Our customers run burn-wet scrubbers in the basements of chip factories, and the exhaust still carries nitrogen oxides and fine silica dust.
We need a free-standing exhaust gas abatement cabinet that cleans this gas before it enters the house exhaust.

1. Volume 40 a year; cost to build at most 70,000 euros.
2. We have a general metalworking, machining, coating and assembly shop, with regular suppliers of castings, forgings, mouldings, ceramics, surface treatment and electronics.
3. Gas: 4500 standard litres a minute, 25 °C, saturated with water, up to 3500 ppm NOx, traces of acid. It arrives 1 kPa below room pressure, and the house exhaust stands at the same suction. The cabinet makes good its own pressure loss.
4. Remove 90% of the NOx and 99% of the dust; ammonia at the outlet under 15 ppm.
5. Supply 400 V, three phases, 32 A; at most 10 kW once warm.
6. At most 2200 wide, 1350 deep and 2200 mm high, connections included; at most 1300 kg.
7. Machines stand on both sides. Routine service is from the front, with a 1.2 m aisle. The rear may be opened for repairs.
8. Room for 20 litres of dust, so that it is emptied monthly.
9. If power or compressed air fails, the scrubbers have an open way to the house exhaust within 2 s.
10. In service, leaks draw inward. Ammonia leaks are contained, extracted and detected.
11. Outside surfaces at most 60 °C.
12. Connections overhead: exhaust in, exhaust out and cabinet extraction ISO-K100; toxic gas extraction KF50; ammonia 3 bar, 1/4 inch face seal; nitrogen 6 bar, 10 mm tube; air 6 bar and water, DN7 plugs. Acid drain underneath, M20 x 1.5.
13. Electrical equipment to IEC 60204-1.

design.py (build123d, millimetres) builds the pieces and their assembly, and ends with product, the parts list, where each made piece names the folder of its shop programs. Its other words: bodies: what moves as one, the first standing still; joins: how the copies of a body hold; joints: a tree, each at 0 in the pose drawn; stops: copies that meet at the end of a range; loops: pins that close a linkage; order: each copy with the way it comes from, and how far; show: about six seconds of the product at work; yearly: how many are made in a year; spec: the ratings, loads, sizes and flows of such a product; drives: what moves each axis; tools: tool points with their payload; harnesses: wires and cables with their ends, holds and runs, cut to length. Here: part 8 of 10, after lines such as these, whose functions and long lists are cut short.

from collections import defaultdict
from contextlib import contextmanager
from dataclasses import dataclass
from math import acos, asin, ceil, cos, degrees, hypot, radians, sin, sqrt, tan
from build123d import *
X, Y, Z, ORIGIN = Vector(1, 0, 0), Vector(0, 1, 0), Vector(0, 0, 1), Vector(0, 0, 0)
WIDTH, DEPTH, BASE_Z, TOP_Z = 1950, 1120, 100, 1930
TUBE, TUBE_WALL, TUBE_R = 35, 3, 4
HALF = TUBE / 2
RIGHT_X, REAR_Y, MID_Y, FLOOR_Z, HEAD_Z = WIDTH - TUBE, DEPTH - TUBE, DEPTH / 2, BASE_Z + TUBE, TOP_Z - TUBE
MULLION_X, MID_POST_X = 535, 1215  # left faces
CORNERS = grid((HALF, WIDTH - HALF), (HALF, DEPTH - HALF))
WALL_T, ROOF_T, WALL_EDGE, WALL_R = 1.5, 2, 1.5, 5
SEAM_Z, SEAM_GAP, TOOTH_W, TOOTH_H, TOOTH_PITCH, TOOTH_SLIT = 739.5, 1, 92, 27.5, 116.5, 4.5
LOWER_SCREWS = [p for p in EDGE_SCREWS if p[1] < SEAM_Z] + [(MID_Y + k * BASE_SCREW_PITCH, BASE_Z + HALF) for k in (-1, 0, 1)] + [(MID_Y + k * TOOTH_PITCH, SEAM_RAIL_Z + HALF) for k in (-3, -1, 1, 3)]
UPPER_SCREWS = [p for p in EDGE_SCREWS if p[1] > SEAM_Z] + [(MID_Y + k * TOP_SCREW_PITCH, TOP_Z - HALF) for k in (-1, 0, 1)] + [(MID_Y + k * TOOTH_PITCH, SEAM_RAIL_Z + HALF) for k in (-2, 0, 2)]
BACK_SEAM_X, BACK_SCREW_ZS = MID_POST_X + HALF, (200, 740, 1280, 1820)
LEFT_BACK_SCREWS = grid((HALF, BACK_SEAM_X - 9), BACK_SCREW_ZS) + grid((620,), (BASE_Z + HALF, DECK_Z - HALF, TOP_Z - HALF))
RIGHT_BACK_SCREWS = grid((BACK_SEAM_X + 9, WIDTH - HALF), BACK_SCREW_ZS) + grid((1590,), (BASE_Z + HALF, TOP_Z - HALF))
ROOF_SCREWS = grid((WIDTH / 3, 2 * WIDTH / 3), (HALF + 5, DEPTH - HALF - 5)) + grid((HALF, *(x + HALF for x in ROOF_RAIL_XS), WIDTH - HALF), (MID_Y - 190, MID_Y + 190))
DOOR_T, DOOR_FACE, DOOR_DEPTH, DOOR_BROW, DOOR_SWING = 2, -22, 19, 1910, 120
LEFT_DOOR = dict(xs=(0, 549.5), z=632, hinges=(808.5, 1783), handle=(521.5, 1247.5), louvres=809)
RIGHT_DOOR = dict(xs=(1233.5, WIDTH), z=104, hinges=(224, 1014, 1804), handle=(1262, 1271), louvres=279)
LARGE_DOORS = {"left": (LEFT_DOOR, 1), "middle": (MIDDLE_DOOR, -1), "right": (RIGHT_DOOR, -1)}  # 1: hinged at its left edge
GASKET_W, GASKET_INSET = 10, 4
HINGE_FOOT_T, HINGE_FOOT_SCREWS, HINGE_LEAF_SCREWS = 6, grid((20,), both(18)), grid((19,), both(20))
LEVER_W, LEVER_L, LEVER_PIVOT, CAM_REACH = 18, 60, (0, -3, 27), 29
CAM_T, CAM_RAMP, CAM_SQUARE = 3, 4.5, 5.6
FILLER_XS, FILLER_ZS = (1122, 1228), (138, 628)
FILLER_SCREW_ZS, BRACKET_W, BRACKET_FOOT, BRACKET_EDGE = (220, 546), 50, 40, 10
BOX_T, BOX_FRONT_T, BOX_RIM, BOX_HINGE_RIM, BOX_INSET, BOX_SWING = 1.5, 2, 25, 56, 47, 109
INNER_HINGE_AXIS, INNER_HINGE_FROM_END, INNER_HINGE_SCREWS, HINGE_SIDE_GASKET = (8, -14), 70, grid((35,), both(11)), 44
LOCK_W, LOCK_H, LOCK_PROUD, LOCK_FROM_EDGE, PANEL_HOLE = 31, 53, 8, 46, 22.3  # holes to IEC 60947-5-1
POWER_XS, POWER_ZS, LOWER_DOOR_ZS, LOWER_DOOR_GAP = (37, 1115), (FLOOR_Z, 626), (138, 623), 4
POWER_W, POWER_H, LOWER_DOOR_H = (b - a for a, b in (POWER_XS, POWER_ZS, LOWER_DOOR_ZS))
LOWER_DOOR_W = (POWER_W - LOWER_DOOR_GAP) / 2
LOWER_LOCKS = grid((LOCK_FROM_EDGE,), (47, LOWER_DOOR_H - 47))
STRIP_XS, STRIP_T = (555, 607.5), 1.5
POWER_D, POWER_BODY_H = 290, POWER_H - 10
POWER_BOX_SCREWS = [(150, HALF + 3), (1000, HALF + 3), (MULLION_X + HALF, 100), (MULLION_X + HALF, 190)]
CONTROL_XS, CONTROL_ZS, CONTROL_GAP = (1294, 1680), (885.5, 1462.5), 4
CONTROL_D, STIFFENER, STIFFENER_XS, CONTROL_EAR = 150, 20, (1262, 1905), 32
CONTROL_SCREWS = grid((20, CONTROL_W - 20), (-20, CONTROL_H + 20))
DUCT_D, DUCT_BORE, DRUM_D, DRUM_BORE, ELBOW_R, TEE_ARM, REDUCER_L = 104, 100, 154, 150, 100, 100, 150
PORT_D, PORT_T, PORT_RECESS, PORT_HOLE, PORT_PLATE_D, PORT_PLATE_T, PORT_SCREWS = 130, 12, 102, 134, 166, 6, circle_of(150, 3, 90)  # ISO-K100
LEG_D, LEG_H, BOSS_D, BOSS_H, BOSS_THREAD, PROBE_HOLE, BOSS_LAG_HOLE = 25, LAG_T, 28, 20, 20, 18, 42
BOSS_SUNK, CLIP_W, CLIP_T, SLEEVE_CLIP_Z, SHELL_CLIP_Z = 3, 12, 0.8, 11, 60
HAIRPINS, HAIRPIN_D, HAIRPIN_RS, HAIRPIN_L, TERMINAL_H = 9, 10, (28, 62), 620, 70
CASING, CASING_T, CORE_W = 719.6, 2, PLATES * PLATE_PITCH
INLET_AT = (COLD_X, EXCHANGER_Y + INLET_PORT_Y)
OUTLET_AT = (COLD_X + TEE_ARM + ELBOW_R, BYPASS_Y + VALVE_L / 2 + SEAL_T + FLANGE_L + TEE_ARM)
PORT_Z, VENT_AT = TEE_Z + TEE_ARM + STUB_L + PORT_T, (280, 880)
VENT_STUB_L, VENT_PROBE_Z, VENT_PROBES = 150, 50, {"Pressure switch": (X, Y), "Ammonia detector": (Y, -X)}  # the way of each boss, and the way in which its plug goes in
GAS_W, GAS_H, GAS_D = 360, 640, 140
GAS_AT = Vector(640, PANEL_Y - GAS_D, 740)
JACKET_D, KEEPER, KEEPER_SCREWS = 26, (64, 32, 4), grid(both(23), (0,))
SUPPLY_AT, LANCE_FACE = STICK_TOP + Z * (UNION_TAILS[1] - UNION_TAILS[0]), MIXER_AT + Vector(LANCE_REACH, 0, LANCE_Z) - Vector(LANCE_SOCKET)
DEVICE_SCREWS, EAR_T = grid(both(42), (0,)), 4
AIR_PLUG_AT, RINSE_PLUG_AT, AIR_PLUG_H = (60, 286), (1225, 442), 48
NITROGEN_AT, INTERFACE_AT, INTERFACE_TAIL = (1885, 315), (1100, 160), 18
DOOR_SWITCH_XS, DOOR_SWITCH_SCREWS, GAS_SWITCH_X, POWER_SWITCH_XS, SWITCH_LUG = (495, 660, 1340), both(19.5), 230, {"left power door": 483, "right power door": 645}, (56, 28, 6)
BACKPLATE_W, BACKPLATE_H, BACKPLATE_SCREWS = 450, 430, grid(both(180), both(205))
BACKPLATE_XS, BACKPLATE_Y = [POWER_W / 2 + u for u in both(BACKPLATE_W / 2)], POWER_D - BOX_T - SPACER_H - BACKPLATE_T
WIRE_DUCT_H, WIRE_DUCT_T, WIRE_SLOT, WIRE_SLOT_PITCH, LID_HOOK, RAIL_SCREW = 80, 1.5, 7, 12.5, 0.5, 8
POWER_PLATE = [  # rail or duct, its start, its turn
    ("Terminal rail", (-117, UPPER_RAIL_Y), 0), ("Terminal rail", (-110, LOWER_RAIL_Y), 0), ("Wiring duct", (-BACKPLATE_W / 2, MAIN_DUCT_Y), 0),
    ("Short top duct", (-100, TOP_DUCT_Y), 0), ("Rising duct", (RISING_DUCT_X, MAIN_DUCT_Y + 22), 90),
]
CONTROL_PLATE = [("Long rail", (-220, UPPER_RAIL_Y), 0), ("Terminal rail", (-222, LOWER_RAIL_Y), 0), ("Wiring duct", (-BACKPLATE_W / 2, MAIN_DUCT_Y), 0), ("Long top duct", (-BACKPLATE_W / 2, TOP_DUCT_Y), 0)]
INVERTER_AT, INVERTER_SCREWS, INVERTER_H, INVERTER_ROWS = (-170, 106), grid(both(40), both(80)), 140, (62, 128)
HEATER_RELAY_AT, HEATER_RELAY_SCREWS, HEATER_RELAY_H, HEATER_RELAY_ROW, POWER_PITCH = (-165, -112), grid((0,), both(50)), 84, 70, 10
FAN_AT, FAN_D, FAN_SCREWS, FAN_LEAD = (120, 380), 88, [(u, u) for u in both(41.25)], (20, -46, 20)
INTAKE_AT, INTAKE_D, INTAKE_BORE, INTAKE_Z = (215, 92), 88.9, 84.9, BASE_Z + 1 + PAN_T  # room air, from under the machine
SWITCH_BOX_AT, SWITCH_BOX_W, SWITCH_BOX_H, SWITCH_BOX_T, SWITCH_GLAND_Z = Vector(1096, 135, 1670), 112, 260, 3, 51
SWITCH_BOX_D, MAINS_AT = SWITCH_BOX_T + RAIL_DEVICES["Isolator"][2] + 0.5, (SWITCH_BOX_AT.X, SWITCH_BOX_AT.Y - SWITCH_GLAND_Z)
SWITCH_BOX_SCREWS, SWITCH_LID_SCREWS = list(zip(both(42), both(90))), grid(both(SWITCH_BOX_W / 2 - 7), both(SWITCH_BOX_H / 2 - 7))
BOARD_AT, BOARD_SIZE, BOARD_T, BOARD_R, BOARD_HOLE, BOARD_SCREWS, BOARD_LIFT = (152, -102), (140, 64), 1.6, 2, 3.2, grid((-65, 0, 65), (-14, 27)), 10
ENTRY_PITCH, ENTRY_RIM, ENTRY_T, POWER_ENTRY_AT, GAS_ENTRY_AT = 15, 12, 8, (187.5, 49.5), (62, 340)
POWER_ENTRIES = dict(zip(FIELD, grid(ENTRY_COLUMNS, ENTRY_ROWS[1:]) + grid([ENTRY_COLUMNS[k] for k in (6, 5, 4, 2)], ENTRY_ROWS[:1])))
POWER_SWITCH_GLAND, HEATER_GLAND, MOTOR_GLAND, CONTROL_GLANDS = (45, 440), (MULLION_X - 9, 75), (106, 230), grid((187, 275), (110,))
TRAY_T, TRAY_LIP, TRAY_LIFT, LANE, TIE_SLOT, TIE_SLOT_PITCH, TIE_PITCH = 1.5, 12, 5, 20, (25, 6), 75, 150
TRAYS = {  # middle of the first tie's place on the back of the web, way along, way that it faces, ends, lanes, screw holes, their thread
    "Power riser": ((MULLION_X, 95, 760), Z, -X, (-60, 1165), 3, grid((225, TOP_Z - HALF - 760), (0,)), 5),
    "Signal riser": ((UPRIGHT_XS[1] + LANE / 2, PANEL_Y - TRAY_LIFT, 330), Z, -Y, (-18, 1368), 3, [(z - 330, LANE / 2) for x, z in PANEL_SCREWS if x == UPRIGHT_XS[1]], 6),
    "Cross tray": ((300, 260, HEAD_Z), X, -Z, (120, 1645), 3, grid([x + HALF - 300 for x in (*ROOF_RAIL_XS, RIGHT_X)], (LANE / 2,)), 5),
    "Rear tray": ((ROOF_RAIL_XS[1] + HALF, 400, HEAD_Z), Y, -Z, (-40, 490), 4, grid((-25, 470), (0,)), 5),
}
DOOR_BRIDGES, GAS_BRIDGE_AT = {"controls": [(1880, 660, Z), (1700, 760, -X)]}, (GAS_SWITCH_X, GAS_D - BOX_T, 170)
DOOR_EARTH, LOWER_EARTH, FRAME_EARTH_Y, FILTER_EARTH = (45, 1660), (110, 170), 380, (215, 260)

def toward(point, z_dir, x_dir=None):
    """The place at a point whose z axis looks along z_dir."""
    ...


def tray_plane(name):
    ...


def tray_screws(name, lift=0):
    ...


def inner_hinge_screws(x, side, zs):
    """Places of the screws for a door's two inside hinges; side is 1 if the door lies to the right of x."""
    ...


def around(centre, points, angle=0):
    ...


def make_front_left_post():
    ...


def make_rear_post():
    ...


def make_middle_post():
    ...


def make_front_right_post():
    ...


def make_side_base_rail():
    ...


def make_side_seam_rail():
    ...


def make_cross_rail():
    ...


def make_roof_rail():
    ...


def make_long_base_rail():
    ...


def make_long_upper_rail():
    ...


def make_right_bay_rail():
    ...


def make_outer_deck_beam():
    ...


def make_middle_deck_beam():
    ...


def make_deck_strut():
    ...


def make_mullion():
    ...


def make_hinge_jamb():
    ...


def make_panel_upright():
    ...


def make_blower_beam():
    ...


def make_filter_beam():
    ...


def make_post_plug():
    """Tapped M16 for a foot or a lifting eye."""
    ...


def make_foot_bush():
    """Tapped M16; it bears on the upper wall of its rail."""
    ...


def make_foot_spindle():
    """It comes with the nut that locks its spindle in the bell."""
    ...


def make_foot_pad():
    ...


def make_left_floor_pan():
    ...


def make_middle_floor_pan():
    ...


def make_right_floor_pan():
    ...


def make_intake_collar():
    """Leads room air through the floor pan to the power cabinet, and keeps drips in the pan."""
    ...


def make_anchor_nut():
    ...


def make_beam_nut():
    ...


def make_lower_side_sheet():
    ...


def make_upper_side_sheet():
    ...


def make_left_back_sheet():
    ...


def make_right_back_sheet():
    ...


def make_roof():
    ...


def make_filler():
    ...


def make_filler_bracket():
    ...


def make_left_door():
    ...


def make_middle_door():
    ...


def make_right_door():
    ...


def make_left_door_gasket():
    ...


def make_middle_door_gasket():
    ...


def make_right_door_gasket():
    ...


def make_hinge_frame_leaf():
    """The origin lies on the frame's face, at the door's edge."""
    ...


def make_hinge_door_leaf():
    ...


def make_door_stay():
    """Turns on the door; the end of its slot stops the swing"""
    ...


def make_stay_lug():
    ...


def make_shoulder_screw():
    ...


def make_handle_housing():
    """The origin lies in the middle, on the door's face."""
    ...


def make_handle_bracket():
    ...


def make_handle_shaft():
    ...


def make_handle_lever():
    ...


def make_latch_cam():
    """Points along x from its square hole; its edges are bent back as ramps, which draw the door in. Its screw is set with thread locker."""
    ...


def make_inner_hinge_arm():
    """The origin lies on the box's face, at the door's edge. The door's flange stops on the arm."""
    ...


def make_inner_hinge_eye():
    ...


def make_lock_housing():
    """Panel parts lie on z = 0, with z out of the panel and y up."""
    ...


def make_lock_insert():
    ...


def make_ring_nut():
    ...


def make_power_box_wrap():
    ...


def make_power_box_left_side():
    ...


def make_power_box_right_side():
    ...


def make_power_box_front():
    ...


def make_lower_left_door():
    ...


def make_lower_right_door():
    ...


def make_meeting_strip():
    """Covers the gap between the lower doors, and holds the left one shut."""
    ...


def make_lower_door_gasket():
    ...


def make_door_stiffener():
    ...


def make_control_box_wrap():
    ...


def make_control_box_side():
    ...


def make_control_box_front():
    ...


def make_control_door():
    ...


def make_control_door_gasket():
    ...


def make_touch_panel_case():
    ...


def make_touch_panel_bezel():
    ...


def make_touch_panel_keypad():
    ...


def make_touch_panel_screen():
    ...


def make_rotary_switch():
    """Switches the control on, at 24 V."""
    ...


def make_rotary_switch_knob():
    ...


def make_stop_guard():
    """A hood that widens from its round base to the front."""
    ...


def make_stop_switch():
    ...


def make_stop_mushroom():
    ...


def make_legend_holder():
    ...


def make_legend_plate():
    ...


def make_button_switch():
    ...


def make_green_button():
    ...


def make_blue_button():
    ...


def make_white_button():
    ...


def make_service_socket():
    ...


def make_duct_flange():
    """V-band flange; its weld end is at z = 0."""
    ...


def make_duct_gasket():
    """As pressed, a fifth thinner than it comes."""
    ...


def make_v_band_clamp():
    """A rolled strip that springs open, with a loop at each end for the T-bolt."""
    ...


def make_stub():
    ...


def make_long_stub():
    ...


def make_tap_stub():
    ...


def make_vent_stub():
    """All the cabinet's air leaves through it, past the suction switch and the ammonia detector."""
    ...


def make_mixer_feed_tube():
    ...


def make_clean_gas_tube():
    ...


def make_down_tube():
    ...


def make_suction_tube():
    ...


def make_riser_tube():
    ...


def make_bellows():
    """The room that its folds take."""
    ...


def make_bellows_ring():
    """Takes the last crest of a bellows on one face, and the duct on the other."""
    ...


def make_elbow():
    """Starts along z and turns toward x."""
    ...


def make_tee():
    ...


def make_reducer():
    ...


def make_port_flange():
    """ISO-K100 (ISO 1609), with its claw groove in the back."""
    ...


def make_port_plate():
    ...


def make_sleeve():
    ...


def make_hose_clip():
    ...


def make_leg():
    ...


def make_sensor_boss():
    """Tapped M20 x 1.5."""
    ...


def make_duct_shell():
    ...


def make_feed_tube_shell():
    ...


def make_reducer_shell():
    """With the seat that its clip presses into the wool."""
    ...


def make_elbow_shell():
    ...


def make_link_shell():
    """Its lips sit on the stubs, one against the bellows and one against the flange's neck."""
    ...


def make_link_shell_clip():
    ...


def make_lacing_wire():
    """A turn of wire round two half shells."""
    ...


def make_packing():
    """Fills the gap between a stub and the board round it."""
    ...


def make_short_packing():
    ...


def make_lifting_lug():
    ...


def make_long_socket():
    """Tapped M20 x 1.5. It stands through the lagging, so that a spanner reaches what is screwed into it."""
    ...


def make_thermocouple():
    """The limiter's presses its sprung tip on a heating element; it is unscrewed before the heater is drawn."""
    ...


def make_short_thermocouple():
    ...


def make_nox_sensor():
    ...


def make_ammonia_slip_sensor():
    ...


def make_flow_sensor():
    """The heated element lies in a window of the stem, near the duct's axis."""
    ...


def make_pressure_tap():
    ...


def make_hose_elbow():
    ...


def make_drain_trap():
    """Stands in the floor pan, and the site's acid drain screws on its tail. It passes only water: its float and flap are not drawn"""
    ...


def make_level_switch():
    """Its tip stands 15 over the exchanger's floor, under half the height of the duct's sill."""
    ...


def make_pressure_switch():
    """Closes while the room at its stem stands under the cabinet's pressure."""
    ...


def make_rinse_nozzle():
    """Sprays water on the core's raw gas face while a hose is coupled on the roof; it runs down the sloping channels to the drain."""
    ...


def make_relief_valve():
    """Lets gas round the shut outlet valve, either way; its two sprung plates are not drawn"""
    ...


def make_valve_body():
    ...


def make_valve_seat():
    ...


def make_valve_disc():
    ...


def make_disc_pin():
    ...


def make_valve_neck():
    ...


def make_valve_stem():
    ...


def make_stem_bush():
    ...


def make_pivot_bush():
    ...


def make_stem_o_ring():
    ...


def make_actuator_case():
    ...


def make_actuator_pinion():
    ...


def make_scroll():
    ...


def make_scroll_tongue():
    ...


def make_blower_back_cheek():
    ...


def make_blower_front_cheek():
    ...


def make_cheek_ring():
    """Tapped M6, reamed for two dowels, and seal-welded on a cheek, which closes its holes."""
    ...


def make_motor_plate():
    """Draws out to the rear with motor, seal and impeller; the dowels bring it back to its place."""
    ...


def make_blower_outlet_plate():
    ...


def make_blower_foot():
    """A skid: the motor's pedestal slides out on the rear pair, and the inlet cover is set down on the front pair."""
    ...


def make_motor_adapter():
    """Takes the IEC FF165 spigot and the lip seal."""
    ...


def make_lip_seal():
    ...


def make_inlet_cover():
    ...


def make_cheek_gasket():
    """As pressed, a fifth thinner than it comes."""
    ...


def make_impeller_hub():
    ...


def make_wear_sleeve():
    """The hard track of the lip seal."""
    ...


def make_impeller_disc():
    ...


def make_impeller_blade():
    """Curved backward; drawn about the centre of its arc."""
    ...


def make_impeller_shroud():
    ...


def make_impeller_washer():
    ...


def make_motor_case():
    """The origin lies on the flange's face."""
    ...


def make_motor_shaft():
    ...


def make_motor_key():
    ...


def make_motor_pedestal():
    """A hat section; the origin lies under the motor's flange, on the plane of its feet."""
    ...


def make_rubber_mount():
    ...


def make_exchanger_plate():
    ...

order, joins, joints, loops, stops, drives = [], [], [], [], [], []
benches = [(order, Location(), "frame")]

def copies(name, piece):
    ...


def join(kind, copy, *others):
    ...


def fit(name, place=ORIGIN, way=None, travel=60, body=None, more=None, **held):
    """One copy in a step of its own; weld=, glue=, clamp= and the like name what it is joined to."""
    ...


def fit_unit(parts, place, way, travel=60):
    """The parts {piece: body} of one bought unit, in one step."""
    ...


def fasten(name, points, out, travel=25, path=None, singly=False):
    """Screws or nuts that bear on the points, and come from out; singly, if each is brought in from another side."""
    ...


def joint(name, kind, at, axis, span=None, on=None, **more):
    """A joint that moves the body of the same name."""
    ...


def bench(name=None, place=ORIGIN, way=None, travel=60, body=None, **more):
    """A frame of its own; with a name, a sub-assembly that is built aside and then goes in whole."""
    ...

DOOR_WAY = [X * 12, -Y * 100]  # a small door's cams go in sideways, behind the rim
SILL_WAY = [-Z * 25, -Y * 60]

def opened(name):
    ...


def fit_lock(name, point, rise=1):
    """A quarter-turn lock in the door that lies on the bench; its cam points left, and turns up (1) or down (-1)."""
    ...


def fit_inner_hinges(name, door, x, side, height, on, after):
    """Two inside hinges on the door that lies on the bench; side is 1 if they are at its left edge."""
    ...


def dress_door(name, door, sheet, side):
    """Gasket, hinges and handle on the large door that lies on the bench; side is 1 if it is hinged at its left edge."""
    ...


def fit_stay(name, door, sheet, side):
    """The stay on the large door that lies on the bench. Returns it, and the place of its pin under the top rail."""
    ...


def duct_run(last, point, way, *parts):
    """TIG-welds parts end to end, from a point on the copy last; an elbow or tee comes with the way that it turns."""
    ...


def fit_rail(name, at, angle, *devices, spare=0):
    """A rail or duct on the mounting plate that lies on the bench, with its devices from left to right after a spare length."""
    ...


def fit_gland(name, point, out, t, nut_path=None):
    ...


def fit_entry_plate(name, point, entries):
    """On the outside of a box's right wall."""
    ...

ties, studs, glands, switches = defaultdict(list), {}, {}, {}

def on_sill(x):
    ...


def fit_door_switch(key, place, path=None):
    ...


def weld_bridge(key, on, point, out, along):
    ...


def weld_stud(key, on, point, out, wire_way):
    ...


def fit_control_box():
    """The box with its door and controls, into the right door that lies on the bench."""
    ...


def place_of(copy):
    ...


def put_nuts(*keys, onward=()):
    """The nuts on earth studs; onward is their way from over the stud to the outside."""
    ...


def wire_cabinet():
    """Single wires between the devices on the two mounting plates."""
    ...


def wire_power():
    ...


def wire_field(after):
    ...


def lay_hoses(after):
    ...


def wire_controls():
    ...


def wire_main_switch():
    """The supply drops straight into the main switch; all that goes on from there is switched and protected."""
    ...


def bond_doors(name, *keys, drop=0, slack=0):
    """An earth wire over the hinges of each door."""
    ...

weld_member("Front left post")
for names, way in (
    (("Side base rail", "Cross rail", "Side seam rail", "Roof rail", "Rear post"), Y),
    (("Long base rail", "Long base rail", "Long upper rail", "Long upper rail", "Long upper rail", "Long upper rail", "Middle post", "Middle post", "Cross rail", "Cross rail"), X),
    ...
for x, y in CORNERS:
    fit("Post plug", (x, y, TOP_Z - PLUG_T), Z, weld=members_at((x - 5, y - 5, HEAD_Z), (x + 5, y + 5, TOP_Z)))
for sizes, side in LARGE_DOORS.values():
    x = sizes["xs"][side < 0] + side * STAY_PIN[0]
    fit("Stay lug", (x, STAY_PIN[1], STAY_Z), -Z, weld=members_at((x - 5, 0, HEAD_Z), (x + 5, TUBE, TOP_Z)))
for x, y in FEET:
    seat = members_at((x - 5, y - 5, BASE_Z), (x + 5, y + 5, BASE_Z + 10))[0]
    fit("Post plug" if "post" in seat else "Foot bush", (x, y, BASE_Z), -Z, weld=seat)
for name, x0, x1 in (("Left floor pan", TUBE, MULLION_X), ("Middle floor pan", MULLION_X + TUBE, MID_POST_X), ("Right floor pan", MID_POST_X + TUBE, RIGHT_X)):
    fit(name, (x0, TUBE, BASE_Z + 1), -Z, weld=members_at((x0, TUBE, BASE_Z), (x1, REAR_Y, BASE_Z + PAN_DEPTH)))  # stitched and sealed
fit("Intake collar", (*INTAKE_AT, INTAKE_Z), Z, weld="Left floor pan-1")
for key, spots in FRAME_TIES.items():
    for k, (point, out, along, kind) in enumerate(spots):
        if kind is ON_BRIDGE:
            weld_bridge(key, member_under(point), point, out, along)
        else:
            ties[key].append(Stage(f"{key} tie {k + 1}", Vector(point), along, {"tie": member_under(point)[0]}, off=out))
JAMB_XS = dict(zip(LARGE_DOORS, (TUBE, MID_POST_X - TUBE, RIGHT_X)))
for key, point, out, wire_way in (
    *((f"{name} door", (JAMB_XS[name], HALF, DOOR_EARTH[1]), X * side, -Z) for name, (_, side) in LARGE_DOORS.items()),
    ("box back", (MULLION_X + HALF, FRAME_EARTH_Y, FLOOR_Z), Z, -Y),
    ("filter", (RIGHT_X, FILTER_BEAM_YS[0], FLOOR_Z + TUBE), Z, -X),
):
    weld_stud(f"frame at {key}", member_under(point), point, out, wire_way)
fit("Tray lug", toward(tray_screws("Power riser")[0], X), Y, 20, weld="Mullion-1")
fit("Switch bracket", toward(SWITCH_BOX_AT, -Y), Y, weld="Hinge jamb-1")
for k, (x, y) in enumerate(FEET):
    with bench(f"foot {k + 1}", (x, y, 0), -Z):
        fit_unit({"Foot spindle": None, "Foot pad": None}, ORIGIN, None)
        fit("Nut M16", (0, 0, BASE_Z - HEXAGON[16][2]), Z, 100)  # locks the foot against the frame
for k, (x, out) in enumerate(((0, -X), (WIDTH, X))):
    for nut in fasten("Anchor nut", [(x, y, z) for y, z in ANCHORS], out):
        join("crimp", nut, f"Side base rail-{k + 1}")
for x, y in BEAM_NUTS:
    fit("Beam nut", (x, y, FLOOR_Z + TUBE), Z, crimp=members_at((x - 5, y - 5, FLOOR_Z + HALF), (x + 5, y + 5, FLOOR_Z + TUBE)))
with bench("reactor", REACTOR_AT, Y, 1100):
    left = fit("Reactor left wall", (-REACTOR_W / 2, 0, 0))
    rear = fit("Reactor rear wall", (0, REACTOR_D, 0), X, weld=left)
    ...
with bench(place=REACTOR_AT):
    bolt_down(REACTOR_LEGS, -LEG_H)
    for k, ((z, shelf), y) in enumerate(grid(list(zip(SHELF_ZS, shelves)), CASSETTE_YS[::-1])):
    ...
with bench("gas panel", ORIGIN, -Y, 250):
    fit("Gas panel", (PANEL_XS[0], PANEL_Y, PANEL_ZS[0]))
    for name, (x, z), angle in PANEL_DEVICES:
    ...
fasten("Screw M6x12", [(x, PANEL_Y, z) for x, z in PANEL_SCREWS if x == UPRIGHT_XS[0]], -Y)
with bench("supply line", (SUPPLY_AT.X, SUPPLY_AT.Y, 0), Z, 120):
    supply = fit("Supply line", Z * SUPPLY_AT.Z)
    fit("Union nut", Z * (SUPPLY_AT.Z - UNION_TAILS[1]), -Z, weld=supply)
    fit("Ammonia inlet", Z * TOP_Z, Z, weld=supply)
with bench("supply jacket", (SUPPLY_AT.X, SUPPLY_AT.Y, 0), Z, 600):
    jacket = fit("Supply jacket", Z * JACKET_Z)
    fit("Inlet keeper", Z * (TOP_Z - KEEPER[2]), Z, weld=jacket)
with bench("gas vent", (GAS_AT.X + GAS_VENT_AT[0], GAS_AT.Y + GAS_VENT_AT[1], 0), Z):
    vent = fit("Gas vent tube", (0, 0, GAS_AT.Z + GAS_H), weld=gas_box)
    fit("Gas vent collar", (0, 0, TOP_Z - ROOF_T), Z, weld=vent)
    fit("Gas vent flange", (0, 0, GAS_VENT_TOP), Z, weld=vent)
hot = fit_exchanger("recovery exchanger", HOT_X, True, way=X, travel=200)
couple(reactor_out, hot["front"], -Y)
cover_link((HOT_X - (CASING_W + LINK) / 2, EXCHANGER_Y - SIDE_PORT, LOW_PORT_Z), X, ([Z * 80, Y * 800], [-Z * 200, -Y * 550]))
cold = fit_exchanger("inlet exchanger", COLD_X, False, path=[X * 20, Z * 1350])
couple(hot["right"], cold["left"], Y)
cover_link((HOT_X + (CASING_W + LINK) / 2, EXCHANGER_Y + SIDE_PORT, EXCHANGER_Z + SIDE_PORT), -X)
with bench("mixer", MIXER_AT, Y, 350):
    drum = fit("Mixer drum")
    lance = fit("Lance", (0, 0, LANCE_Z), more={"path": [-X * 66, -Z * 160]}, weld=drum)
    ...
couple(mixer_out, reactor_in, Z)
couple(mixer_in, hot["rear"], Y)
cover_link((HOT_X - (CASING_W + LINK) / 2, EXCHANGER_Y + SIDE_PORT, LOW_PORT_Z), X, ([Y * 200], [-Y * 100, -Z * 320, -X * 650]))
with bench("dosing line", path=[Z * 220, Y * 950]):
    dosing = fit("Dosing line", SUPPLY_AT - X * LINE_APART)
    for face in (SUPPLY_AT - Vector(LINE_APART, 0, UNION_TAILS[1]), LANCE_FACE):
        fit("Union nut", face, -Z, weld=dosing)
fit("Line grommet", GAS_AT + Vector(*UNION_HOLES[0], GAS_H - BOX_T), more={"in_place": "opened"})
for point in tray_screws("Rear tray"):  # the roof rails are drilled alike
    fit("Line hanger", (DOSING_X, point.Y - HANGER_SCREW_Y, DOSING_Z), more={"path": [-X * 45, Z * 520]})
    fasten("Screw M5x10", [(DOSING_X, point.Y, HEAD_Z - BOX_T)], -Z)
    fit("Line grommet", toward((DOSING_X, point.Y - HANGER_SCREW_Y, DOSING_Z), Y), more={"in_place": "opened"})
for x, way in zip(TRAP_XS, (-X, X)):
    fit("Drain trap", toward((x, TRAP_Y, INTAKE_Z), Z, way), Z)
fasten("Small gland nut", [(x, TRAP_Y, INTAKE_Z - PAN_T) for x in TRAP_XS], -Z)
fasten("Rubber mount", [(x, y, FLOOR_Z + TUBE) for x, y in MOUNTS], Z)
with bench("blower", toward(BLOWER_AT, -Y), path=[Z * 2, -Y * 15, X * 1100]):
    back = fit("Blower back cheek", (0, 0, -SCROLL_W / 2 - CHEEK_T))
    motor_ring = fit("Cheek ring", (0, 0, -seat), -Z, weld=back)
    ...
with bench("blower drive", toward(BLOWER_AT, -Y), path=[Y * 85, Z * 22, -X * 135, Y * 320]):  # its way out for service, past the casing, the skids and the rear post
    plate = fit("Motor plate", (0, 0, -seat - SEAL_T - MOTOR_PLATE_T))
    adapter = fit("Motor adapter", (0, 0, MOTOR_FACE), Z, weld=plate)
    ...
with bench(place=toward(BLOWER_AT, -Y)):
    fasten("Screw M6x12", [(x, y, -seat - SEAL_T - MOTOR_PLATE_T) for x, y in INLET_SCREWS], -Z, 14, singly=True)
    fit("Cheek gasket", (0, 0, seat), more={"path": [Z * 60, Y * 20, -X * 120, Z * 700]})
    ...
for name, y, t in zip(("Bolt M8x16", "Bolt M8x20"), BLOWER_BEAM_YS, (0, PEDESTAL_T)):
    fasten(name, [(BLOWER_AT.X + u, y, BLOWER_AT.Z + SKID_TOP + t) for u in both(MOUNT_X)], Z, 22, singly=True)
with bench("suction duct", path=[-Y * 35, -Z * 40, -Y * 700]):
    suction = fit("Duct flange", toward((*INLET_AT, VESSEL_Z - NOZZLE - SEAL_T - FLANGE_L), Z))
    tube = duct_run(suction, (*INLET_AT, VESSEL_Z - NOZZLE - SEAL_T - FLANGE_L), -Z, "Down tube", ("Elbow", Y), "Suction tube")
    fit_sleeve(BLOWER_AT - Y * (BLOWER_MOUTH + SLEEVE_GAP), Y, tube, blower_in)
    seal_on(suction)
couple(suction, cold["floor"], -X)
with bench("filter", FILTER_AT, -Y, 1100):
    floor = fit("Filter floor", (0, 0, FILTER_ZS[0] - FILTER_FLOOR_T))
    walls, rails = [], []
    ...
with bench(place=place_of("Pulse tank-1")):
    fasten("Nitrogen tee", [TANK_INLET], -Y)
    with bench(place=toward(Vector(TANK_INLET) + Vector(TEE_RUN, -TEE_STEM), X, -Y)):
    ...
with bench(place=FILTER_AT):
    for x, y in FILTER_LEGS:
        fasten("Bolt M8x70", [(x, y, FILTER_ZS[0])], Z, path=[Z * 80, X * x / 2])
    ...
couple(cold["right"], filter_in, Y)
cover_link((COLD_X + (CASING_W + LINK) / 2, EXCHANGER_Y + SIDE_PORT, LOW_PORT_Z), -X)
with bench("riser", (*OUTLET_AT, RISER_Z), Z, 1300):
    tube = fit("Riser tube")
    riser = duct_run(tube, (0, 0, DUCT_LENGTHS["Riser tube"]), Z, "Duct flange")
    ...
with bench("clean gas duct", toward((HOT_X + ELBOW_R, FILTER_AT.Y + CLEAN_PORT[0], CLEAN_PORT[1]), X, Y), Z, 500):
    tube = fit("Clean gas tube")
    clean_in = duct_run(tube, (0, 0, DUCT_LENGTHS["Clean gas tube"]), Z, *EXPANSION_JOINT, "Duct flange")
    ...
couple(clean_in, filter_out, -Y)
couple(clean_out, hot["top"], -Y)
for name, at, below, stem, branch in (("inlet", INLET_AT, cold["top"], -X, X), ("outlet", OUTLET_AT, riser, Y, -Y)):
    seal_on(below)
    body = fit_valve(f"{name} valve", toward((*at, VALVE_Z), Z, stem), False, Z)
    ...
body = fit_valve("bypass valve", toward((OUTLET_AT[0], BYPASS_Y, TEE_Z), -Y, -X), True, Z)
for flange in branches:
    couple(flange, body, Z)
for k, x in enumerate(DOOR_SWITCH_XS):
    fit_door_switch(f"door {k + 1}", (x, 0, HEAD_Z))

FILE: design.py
# ---- Power cabinet
with bench("power cabinet", (POWER_XS[0], 0, POWER_ZS[0]), path=[-Y * 5, Z * 3, -Y * (POWER_D + 40)]):
    wrap = fit("Power box wrap", (BOX_INSET, 0, 0))
    for x in BACKPLATE_XS:
        for u, v in BACKPLATE_SCREWS:
            fit("Plate spacer", toward((x + u, POWER_D - BOX_T, POWER_H / 2 + v), -Y), -Y, weld=wrap)
    sides = [fit("Power box left side", (BOX_INSET, 0, 0), -X, weld=wrap), fit("Power box right side", (POWER_W - BOX_INSET - BOX_T, 0, 0), X, weld=wrap)]
    with bench("power box front", ORIGIN, -Y):
        front = fit("Power box front", weld=[wrap, *sides])
        for x in POWER_SWITCH_XS.values():
            fit("Switch lug", on_sill(x), Y, weld=front)
    for key, point, along in (("door cable", (620, 190), X), ("heater", (340, 110), Vector(4, -1)), ("network", (800, 120), X)):
        weld_bridge(key, wrap, (*point, BOX_T), Z, along)
    weld_bridge("box side", sides[1], (POWER_W - BOX_INSET, 265, 260), X, Z)
    for x in (450, 830):
        weld_bridge("cabinet top", wrap, (x, 42, POWER_BODY_H - BOX_T), -Z, X)
    weld_stud("power box", wrap, (430, 246, BOX_T), Z, -X)
    weld_stud("box back", wrap, (MULLION_X + HALF - POWER_XS[0], POWER_D, 110), Y, -Z)
    for key, x in (("lower left door", LOWER_EARTH[0]), ("lower right door", POWER_W - LOWER_EARTH[0])):
        weld_stud(f"frame at {key}", wrap, (x, 80, BOX_T), Z, -Y)
        put_nuts(f"frame at {key}")
    intake = Pos(INTAKE_AT[0] - POWER_XS[0], INTAKE_AT[1], BOX_T)
    for name, place in (("Cabinet grille", intake), ("Cabinet fan", toward((POWER_W - BOX_INSET, *FAN_AT), X))):  # the fan blows out
        with bench(place=place):
            fit(name, ORIGIN, Z)
            fasten("Screw M4x8", [(u, v, -BOX_T) for u, v in FAN_SCREWS], -Z)
    glands["to main switch"] = fit_gland("Large gland", (POWER_W - BOX_INSET, *POWER_SWITCH_GLAND), X, BOX_T, [-X * 40, -Z * 30, -Y * POWER_D])
    fit_entry_plate("Cabinet entry plate", (POWER_W - BOX_INSET, *POWER_ENTRY_AT), POWER_ENTRIES)
    glands["motor"] = fit_gland("Screen gland", (MOTOR_GLAND[0] - POWER_XS[0], POWER_D, MOTOR_GLAND[1] - FLOOR_Z), Y, BOX_T, [-Y * 30, X * 30, -Y * POWER_D])
    past_post = X * (BOX_RIM + 4)
    with bench("power plate", toward((BACKPLATE_XS[0], BACKPLATE_Y, POWER_H / 2), -Y), path=[-Y * 10, -past_post, -Y * 300]):
        fit("Power plate")
        fit_rail(*POWER_PLATE[0], "Switch terminals", "Heater breaker", "Blower breaker", "Control breaker", "Control breaker", spare=27)
        fit_rail(*POWER_PLATE[1], "Contactor", "Contactor", "Power terminals", "Door terminals")
        wire_ducts = [(fit_rail(*part), -past_post) for part in POWER_PLATE[2:]]
        for name, at, screws in (("Inverter", INVERTER_AT, INVERTER_SCREWS), ("Heater relay", HEATER_RELAY_AT, HEATER_RELAY_SCREWS)):
            fit(name, at, Z)
            fasten("Screw M5x10", [(u, v, EAR_T) for u, v in around(at, screws)], Z)
    with bench("control plate", toward((BACKPLATE_XS[1], BACKPLATE_Y, POWER_H / 2), -Y), path=[-Y * 2, past_post, -Y * 300]):
        fit("Control plate")
        fit_rail(*CONTROL_PLATE[0], "Power supply", "Controller", "Input module", "Output module", "Safety relay", "Temperature limiter")
        fit_rail(*CONTROL_PLATE[1], "Signal terminals")
        wire_ducts += [(fit_rail(*part), past_post) for part in CONTROL_PLATE[2:]]
        posts = fasten("Board spacer", around(BOARD_AT, BOARD_SCREWS), Z)
        fit("Sensor board", (*BOARD_AT, BOARD_LIFT), Z, snap=posts)
    fasten("Screw M5x10", [(x + u, BACKPLATE_Y, POWER_H / 2 + v) for x in BACKPLATE_XS for u, v in BACKPLATE_SCREWS], -Y)
    wire_cabinet()
    for duct, aside in wire_ducts:
        fit(duct.rpartition("-")[0] + " lid", benches[-1][1].inverse() * place_of(duct) * Pos(0, 0, WIRE_DUCT_H), more={"path": [-Y * 90, aside, -Y * 120]}, snap=duct)
    for key, x in POWER_SWITCH_XS.items():
        fit_door_switch(key, on_sill(x), SILL_WAY)
fasten("Screw M6x12", [(x, y, FLOOR_Z + BOX_T) for x, y in POWER_BOX_SCREWS], Z, path=[Z * 60, -X * 30, -Y * 300])
join("glue", "Intake collar-1", wrap)  # a bead of silicone seals it
glands["heater"] = fit_gland("Small gland", (*HEATER_GLAND, FLOOR_Z + POWER_BODY_H), Z, BOX_T)
with bench("main switch box", toward(SWITCH_BOX_AT, -Y), -Y, 200):
    pair = fit_unit({"Isolator": None, "Isolator shaft": "main switch"}, ORIGIN, None)
    joint("main switch", "hinge", ORIGIN, -Z, (0, 90), holds_by=pair)
    for key, out in (("line", Y), ("load", -Y)):
        glands[key] = fit_gland("Large gland", out * SWITCH_BOX_H / 2 + Z * SWITCH_GLAND_Z, out, SWITCH_BOX_T)
with bench(place=toward(SWITCH_BOX_AT, -Y)):
    fasten("Screw M5x10", [(u, v, SWITCH_BOX_T) for u, v in SWITCH_BOX_SCREWS], Z)

# ---- Cable trays and roof, cables and hoses
fasten("Tray spacer", tray_screws("Signal riser", -TRAY_LIFT), -Y)
for name, (*_, screw_d) in TRAYS.items():
    fit(name, tray_plane(name).location, tray_plane(name).z_dir, 15)
    before_roof = fasten("Bolt M6x16" if screw_d == 6 else "Screw M5x10", tray_screws(name, TRAY_T), tray_plane(name).z_dir)
with bench("roof", ORIGIN, Z, 100):
    fit("Roof", (0, 0, TOP_Z))
    with bench("vent port", (*VENT_AT, 0), -Z, 80):
        stub = fit("Vent stub", (0, 0, PORT_Z - PORT_T - VENT_STUB_L))
        middle = Z * (PORT_Z - PORT_T - VENT_STUB_L + VENT_PROBE_Z)
        vent_bosses = [fit("Sensor boss", toward(middle + way * (DUCT_BORE / 2 - BOSS_SUNK), way, plug), way, weld=stub) for way, plug in VENT_PROBES.values()]
        fit("Port plate", (0, 0, TOP_Z - PORT_PLATE_T), Z, weld=stub)
        duct_run(stub, (0, 0, PORT_Z - PORT_T), Z, "Port flange")
    fasten("Screw M5x10", [(x, y, TOP_Z + ROOF_T) for x, y in around(VENT_AT, PORT_SCREWS)], Z)
    for name, at in (("Coupling plug", AIR_PLUG_AT), ("Coupling plug", RINSE_PLUG_AT), ("Nitrogen fitting", NITROGEN_AT), ("Interface socket", INTERFACE_AT)):
        fasten(name, [(*at, TOP_Z + ROOF_T)], Z, 30)
        fasten("Roof nut", [(*at, TOP_Z)], -Z, 30)
    glands["roof"] = fit_gland("Large gland", (*MAINS_AT, TOP_Z), -Z, ROOF_T)
fasten("Screw M5x10", [(x, y, TOP_Z + ROOF_T) for x, y in ROOF_SCREWS + around(INLET_AT, PORT_SCREWS) + around(OUTLET_AT, PORT_SCREWS) + around(tuple(SUPPLY_AT), KEEPER_SCREWS)], Z)
fasten("Bulkhead nut", [(SUPPLY_AT.X, SUPPLY_AT.Y, TOP_Z + ROOF_T)], Z, 30)
fasten("Bolt M16x20", [(x, y, TOP_Z + ROOF_T) for x, y in CORNERS], Z)
for name, copy in zip(VENT_PROBES, vent_bosses):
    fit(name, place_of(copy) * Pos(0, 0, BOSS_H), more={"path": [Plane(place_of(copy)).z_dir * 40, -Z * 25, Y * 300]})
glands["drum"] = fit("Small gland", place_of(heater_boss) * Pos(0, 0, BOSS_H), X, 20)
wire_field(before_roof[-1])
lay_hoses(before_roof[-1])
wire_power()
wire_main_switch()
with bench(place=toward(SWITCH_BOX_AT, -Y) * Pos(0, 0, SWITCH_BOX_D)):
    fit("Switch box lid", ORIGIN, Z)
    fasten("Screw M4x12", [(u, v, SWITCH_BOX_T) for u, v in SWITCH_LID_SCREWS], Z)
with bench(place=place_of("Terminal drum-1") * Pos(0, 0, TERMINAL_H)):
    fit("Terminal lid", ORIGIN, Z)
    fasten("Screw M6x12", [(0, 0, CASING_T)], Z)
with bench(place=GAS_AT):
    with bench("gas door", (0, DOOR_FACE, 0), body="gas door", path=DOOR_WAY):
        door = fit("Gas box door")
        fit_inner_hinges("gas door", door, GAS_W, -1, GAS_H, "frame", {**opened("middle"), "gas lock": 90})
        fit("Gas door gasket", ORIGIN, Y, glue=door)
        fit_lock("gas lock", (LOCK_FROM_EDGE, GAS_H / 2))
    fasten("Screw M5x6", [(x, BOX_FRONT_T, z) for x, z in inner_hinge_screws(GAS_W, -1, (0, GAS_H))], Y)

# ---- Large doors, the right one with the control box
for name, (sizes, side) in LARGE_DOORS.items():
    with bench(f"{name} door", ORIGIN, -Y, 200, f"{name} door"):
        sheet = fit(f"{name.capitalize()} door", (sizes["xs"][0], DOOR_FACE, sizes["z"]))
        stay, pin = fit_stay(name, sizes, sheet, side)
        weld_stud(f"{name} door", sheet, (JAMB_XS[name] + side * DOOR_EARTH[0], DOOR_FACE + DOOR_T, DOOR_EARTH[1]), Y, -Z)
        if sizes is RIGHT_DOOR:
            for key, spots in DOOR_BRIDGES.items():
                for x, z, along in spots:
                    weld_bridge(key, sheet, (x, DOOR_FACE + DOOR_T, z), Y, along)
            for v in sorted({v for _, v in CONTROL_SCREWS}):
                fit("Door stiffener", (STIFFENER_XS[0], -STIFFENER / 2, CONTROL_ZS[0] + v), Y, weld=sheet)
            fit_control_box()
        dress_door(name, sizes, sheet, side)
    fasten("Screw M5x40", [(sizes["xs"][side < 0] + side * u, TUBE, z + v) for z in sizes["hinges"] for u, v in HINGE_FOOT_SCREWS], Y, 45)
    past_vent = [-Z * 15, Y * 35, -X * 400] if sizes is LEFT_DOOR else None
    stops.append({"joint": f"{name} door", "at": DOOR_SWING, "between": [stay, *fasten("Shoulder screw", [pin], -Z, path=past_vent)]})
    with bench(place=(sizes["handle"][0], TUBE, sizes["handle"][1] + LEVER_PIVOT[2]), body=f"{name} cam"):
        under_control_box = {"path": [Y * 10, -Z * 480, X * 750]} if sizes is RIGHT_DOOR else None
        fit("Latch cam", toward(ORIGIN, Z * side, X * side), Y, 10, more=under_control_box)
        fasten("Screw M4x8", [(0, CAM_T, 0)], Y, 10)
wire_controls()
bond_doors("Large door earths", *(f"{name} door" for name in LARGE_DOORS), drop=90)
for name, (_, side) in LARGE_DOORS.items():
    put_nuts(f"{name} door", onward=[Z * 190, Y * 45, -X * side * 900])
    put_nuts(f"frame at {name} door", onward=[Z * 210, Y * 35, -X * side * 900])

# ---- Lower doors and filler
with bench("lower left door", (POWER_XS[0], DOOR_FACE, LOWER_DOOR_ZS[0]), -Y, body="lower left door"):
    door = fit("Lower left door")
    weld_stud("lower left door", door, (LOWER_EARTH[0], DOOR_T, LOWER_EARTH[1]), Y, -Z)
    put_nuts("lower left door")
    fit_inner_hinges("lower left door", door, 0, 1, LOWER_DOOR_H, "frame", {"power lock 1": 90, "power lock 2": 90, "lower right door": 90})
    fit("Lower door gasket", (HINGE_SIDE_GASKET, 0, 0), Y, glue=door)
fasten("Screw M5x6", [(x, BOX_FRONT_T, z) for x, z in inner_hinge_screws(POWER_XS[0], 1, LOWER_DOOR_ZS)], Y)
with bench("lower right door", (POWER_XS[1] - LOWER_DOOR_W, DOOR_FACE, LOWER_DOOR_ZS[0]), body="lower right door", path=DOOR_WAY):
    door = fit("Lower right door")
    weld_stud("lower right door", door, (LOWER_DOOR_W - LOWER_EARTH[0], DOOR_T, LOWER_EARTH[1]), Y, -Z)
    fit("Meeting strip", (STRIP_XS[0] - POWER_XS[1] + LOWER_DOOR_W, 0, 0), -Y, weld=door)  # spot welds
    put_nuts("lower right door")
    fit_inner_hinges("lower right door", door, LOWER_DOOR_W, -1, LOWER_DOOR_H, "frame", {"power lock 1": 90, "power lock 2": 90})
    fit("Lower door gasket", (GASKET_INSET, 0, 0), Y, glue=door)
    fit_lock("power lock 1", LOWER_LOCKS[0])
    fit_lock("power lock 2", LOWER_LOCKS[1], -1)
fasten("Screw M5x6", [(x, BOX_FRONT_T, z) for x, z in inner_hinge_screws(POWER_XS[1], -1, LOWER_DOOR_ZS)], Y, path=[Y * 15, X * 80, -Y * 100])
bond_doors("Lower door earths", "lower left door", "lower right door", slack=100)
with bench("filler", ORIGIN, -Y):
    filler = fit("Filler", (FILLER_XS[0], DOOR_FACE, FILLER_ZS[0]))
    for z in FILLER_SCREW_ZS:
        fit("Filler bracket", (MID_POST_X, DOOR_FACE + DOOR_T, z), Y, weld=filler)  # spot welds
fasten("Screw M5x10", [(MID_POST_X - DOOR_T, HALF, z) for z in FILLER_SCREW_ZS], -X, path=[-X * 15, Y * 40, X * 800])

# ---- Walls
for x, out in ((0, -X), (WIDTH, X)):
    for name, screws in (("Lower side sheet", LOWER_SCREWS), ("Upper side sheet", UPPER_SCREWS)):
        fit(name, toward((x, MID_Y, SEAM_Z), Z, -out), out)
        fasten("Screw M5x10", [Vector(x, y, z) + out * WALL_T for y, z in screws], out)
for name, x, screws in (("Left back sheet", 0, LEFT_BACK_SCREWS), ("Right back sheet", BACK_SEAM_X, RIGHT_BACK_SCREWS)):
    fit(name, (x, DEPTH, 0), Y)
    fasten("Screw M5x10", [(u, DEPTH + WALL_T, z) for u, z in screws], Y)

if __name__ == "__main__":
    assembly = Compound(children=[
        *copies("Front left post", make_front_left_post()),  # Front left post
        *copies("Rear post", make_rear_post()),  # Rear post
        *copies("Middle post", make_middle_post()),  # Middle post
        *copies("Front right post", make_front_right_post()),  # Front right post
        *copies("Side base rail", make_side_base_rail()),  # Side base rail
        *copies("Side seam rail", make_side_seam_rail()),  # Side seam rail
        *copies("Cross rail", make_cross_rail()),  # Cross rail
        *copies("Roof rail", make_roof_rail()),  # Roof rail
        *copies("Long base rail", make_long_base_rail()),  # Long base rail
        *copies("Long upper rail", make_long_upper_rail()),  # Long upper rail
        *copies("Right bay rail", make_right_bay_rail()),  # Right bay rail
        *copies("Outer deck beam", make_outer_deck_beam()),  # Outer deck beam
        *copies("Middle deck beam", make_middle_deck_beam()),  # Middle deck beam
        *copies("Deck strut", make_deck_strut()),  # Deck strut
        *copies("Mullion", make_mullion()),  # Mullion
        *copies("Hinge jamb", make_hinge_jamb()),  # Hinge jamb
        *copies("Panel upright", make_panel_upright()),  # Panel upright
        *copies("Blower beam", make_blower_beam()),  # Blower beam
        *copies("Filter beam", make_filter_beam()),  # Filter beam
        *copies("Post plug", make_post_plug()),  # Post plug
        *copies("Foot bush", make_foot_bush()),  # Foot bush
        *copies("Foot spindle", make_foot_spindle()),  # Foot spindle
        *copies("Foot pad", make_foot_pad()),  # Foot pad
        *copies("Left floor pan", make_left_floor_pan()),  # Left floor pan
        *copies("Middle floor pan", make_middle_floor_pan()),  # Middle floor pan
        *copies("Right floor pan", make_right_floor_pan()),  # Right floor pan
        *copies("Intake collar", make_intake_collar()),  # Intake collar
        *copies("Anchor nut", make_anchor_nut()),  # Anchor nut
        *copies("Beam nut", make_beam_nut()),  # Beam nut
        *copies("Lower side sheet", make_lower_side_sheet()),  # Lower side sheet
        *copies("Upper side sheet", make_upper_side_sheet()),  # Upper side sheet
        *copies("Left back sheet", make_left_back_sheet()),  # Left back sheet
        *copies("Right back sheet", make_right_back_sheet()),  # Right back sheet
        *copies("Roof", make_roof()),  # Roof
        *copies("Filler", make_filler()),  # Filler
        *copies("Filler bracket", make_filler_bracket()),  # Filler bracket
        *copies("Left door", make_left_door()),  # Left door
        *copies("Middle door", make_middle_door()),  # Middle door
        *copies("Right door", make_right_door()),  # Right door
        *copies("Left door gasket", make_left_door_gasket()),  # Left door gasket
        *copies("Middle door gasket", make_middle_door_gasket()),  # Middle door gasket
        *copies("Right door gasket", make_right_door_gasket()),  # Right door gasket
        *copies("Hinge frame leaf", make_hinge_frame_leaf()),  # Hinge frame leaf
        *copies("Hinge door leaf", make_hinge_door_leaf()),  # Hinge door leaf
        *copies("Door stay", make_door_stay()),  # Door stay
        *copies("Stay lug", make_stay_lug()),  # Stay lug
        *copies("Shoulder screw", make_shoulder_screw()),  # Shoulder screw
        *copies("Handle housing", make_handle_housing()),  # Handle housing
        *copies("Handle bracket", make_handle_bracket()),  # Handle bracket
        *copies("Handle shaft", make_handle_shaft()),  # Handle shaft
        *copies("Handle lever", make_handle_lever()),  # Handle lever
        *copies("Latch cam", make_latch_cam()),  # Latch cam
        *copies("Inner hinge arm", make_inner_hinge_arm()),  # Inner hinge arm
        *copies("Inner hinge eye", make_inner_hinge_eye()),  # Inner hinge eye
        *copies("Lock housing", make_lock_housing()),  # Lock housing
        *copies("Lock insert", make_lock_insert()),  # Lock insert
        *copies("Ring nut", make_ring_nut()),  # Ring nut
        *copies("Power box wrap", make_power_box_wrap()),  # Power box wrap
        *copies("Power box left side", make_power_box_left_side()),  # Power box left side
        *copies("Power box right side", make_power_box_right_side()),  # Power box right side
        *copies("Power box front", make_power_box_front()),  # Power box front
        *copies("Lower left door", make_lower_left_door()),  # Lower left door
        *copies("Lower right door", make_lower_right_door()),  # Lower right door
        *copies("Meeting strip", make_meeting_strip()),  # Meeting strip
        *copies("Lower door gasket", make_lower_door_gasket()),  # Lower door gasket
        *copies("Door stiffener", make_door_stiffener()),  # Door stiffener
        *copies("Control box wrap", make_control_box_wrap()),  # Control box wrap
        *copies("Control box side", make_control_box_side()),  # Control box side
        *copies("Control box front", make_control_box_front()),  # Control box front
        *copies("Control door", make_control_door()),  # Control door
        *copies("Control door gasket", make_control_door_gasket()),  # Control door gasket
        *copies("Touch panel case", make_touch_panel_case()),  # Touch panel case
        *copies("Touch panel bezel", make_touch_panel_bezel()),  # Touch panel bezel
        *copies("Touch panel keypad", make_touch_panel_keypad()),  # Touch panel keypad
        *copies("Touch panel screen", make_touch_panel_screen()),  # Touch panel screen
        *copies("Rotary switch", make_rotary_switch()),  # Rotary switch
        *copies("Rotary switch knob", make_rotary_switch_knob()),  # Rotary switch knob
        *copies("Stop guard", make_stop_guard()),  # Stop guard
        *copies("Stop switch", make_stop_switch()),  # Stop switch
        *copies("Stop mushroom", make_stop_mushroom()),  # Stop mushroom
        *copies("Legend holder", make_legend_holder()),  # Legend holder
        *copies("Legend plate", make_legend_plate()),  # Legend plate
        *copies("Button switch", make_button_switch()),  # Button switch
        *copies("Green button", make_green_button()),  # Green button
        *copies("Blue button", make_blue_button()),  # Blue button
        *copies("White button", make_white_button()),  # White button
        *copies("Service socket", make_service_socket()),  # Service socket
        *copies("Duct flange", make_duct_flange()),  # Duct flange
        *copies("Duct gasket", make_duct_gasket()),  # Duct gasket
        *copies("V-band clamp", make_v_band_clamp()),  # V-band clamp
        *copies("Stub", make_stub()),  # Stub
        *copies("Long stub", make_long_stub()),  # Long stub
        *copies("Tap stub", make_tap_stub()),  # Tap stub
        *copies("Vent stub", make_vent_stub()),  # Vent stub
        *copies("Mixer feed tube", make_mixer_feed_tube()),  # Mixer feed tube
        *copies("Clean gas tube", make_clean_gas_tube()),  # Clean gas tube
        *copies("Down tube", make_down_tube()),  # Down tube
        *copies("Suction tube", make_suction_tube()),  # Suction tube
        *copies("Riser tube", make_riser_tube()),  # Riser tube
        *copies("Bellows", make_bellows()),  # Bellows
        *copies("Bellows ring", make_bellows_ring()),  # Bellows ring
        *copies("Elbow", make_elbow()),  # Elbow
        *copies("Tee", make_tee()),  # Tee
        *copies("Reducer", make_reducer()),  # Reducer
        *copies("Port flange", make_port_flange()),  # Port flange
        *copies("Port plate", make_port_plate()),  # Port plate
        *copies("Sleeve", make_sleeve()),  # Sleeve
        *copies("Hose clip", make_hose_clip()),  # Hose clip
        *copies("Leg", make_leg()),  # Leg
        *copies("Sensor boss", make_sensor_boss()),  # Sensor boss
        *copies("Duct shell", make_duct_shell()),  # Duct shell
        *copies("Feed tube shell", make_feed_tube_shell()),  # Feed tube shell
        *copies("Reducer shell", make_reducer_shell()),  # Reducer shell
        *copies("Elbow shell", make_elbow_shell()),  # Elbow shell
        *copies("Link shell", make_link_shell()),  # Link shell
        *copies("Link shell clip", make_link_shell_clip()),  # Link shell clip
        *copies("Lacing wire", make_lacing_wire()),  # Lacing wire
        *copies("Packing", make_packing()),  # Packing
        *copies("Short packing", make_short_packing()),  # Short packing
        *copies("Lifting lug", make_lifting_lug()),  # Lifting lug
        *copies("Long socket", make_long_socket()),  # Long socket
        *copies("Thermocouple", make_thermocouple()),  # Thermocouple
        *copies("Short thermocouple", make_short_thermocouple()),  # Short thermocouple
        *copies("NOx sensor", make_nox_sensor()),  # NOx sensor
        *copies("Ammonia slip sensor", make_ammonia_slip_sensor()),  # Ammonia slip sensor
        *copies("Flow sensor", make_flow_sensor()),  # Flow sensor
        *copies("Pressure tap", make_pressure_tap()),  # Pressure tap
        *copies("Hose elbow", make_hose_elbow()),  # Hose elbow
        *copies("Drain trap", make_drain_trap()),  # Drain trap
        *copies("Level switch", make_level_switch()),  # Level switch
        *copies("Pressure switch", make_pressure_switch()),  # Pressure switch
        *copies("Rinse nozzle", make_rinse_nozzle()),  # Rinse nozzle
        *copies("Relief valve", make_relief_valve()),  # Relief valve
        *copies("Valve body", make_valve_body()),  # Valve body
        *copies("Valve seat", make_valve_seat()),  # Valve seat
        *copies("Valve disc", make_valve_disc()),  # Valve disc
        *copies("Disc pin", make_disc_pin()),  # Disc pin
        *copies("Valve neck", make_valve_neck()),  # Valve neck
        *copies("Valve stem", make_valve_stem()),  # Valve stem
        *copies("Stem bush", make_stem_bush()),  # Stem bush
        *copies("Pivot bush", make_pivot_bush()),  # Pivot bush
        *copies("Stem O-ring", make_stem_o_ring()),  # Stem O-ring
        *copies("Actuator case", make_actuator_case()),  # Actuator case
        *copies("Actuator pinion", make_actuator_pinion()),  # Actuator pinion
        *copies("Scroll", make_scroll()),  # Scroll
        *copies("Scroll tongue", make_scroll_tongue()),  # Scroll tongue
        *copies("Blower back cheek", make_blower_back_cheek()),  # Blower back cheek
        *copies("Blower front cheek", make_blower_front_cheek()),  # Blower front cheek
        *copies("Cheek ring", make_cheek_ring()),  # Cheek ring
        *copies("Motor plate", make_motor_plate()),  # Motor plate
        *copies("Blower outlet plate", make_blower_outlet_plate()),  # Blower outlet plate
        *copies("Blower foot", make_blower_foot()),  # Blower foot
        *copies("Motor adapter", make_motor_adapter()),  # Motor adapter
        *copies("Lip seal", make_lip_seal()),  # Lip seal
        *copies("Inlet cover", make_inlet_cover()),  # Inlet cover
        *copies("Cheek gasket", make_cheek_gasket()),  # Cheek gasket
        *copies("Impeller hub", make_impeller_hub()),  # Impeller hub
        *copies("Wear sleeve", make_wear_sleeve()),  # Wear sleeve
        *copies("Impeller disc", make_impeller_disc()),  # Impeller disc
        *copies("Impeller blade", make_impeller_blade()),  # Impeller blade
        *copies("Impeller shroud", make_impeller_shroud()),  # Impeller shroud
        *copies("Impeller washer", make_impeller_washer()),  # Impeller washer
        *copies("Motor case", make_motor_case()),  # Motor case
        *copies("Motor shaft", make_motor_shaft()),  # Motor shaft
        *copies("Motor key", make_motor_key()),  # Motor key
        *copies("Motor pedestal", make_motor_pedestal()),  # Motor pedestal
        *copies("Rubber mount", make_rubber_mount()),  # Rubber mount
        *copies("Exchanger plate", make_exchanger_plate()),  # Exchanger plate
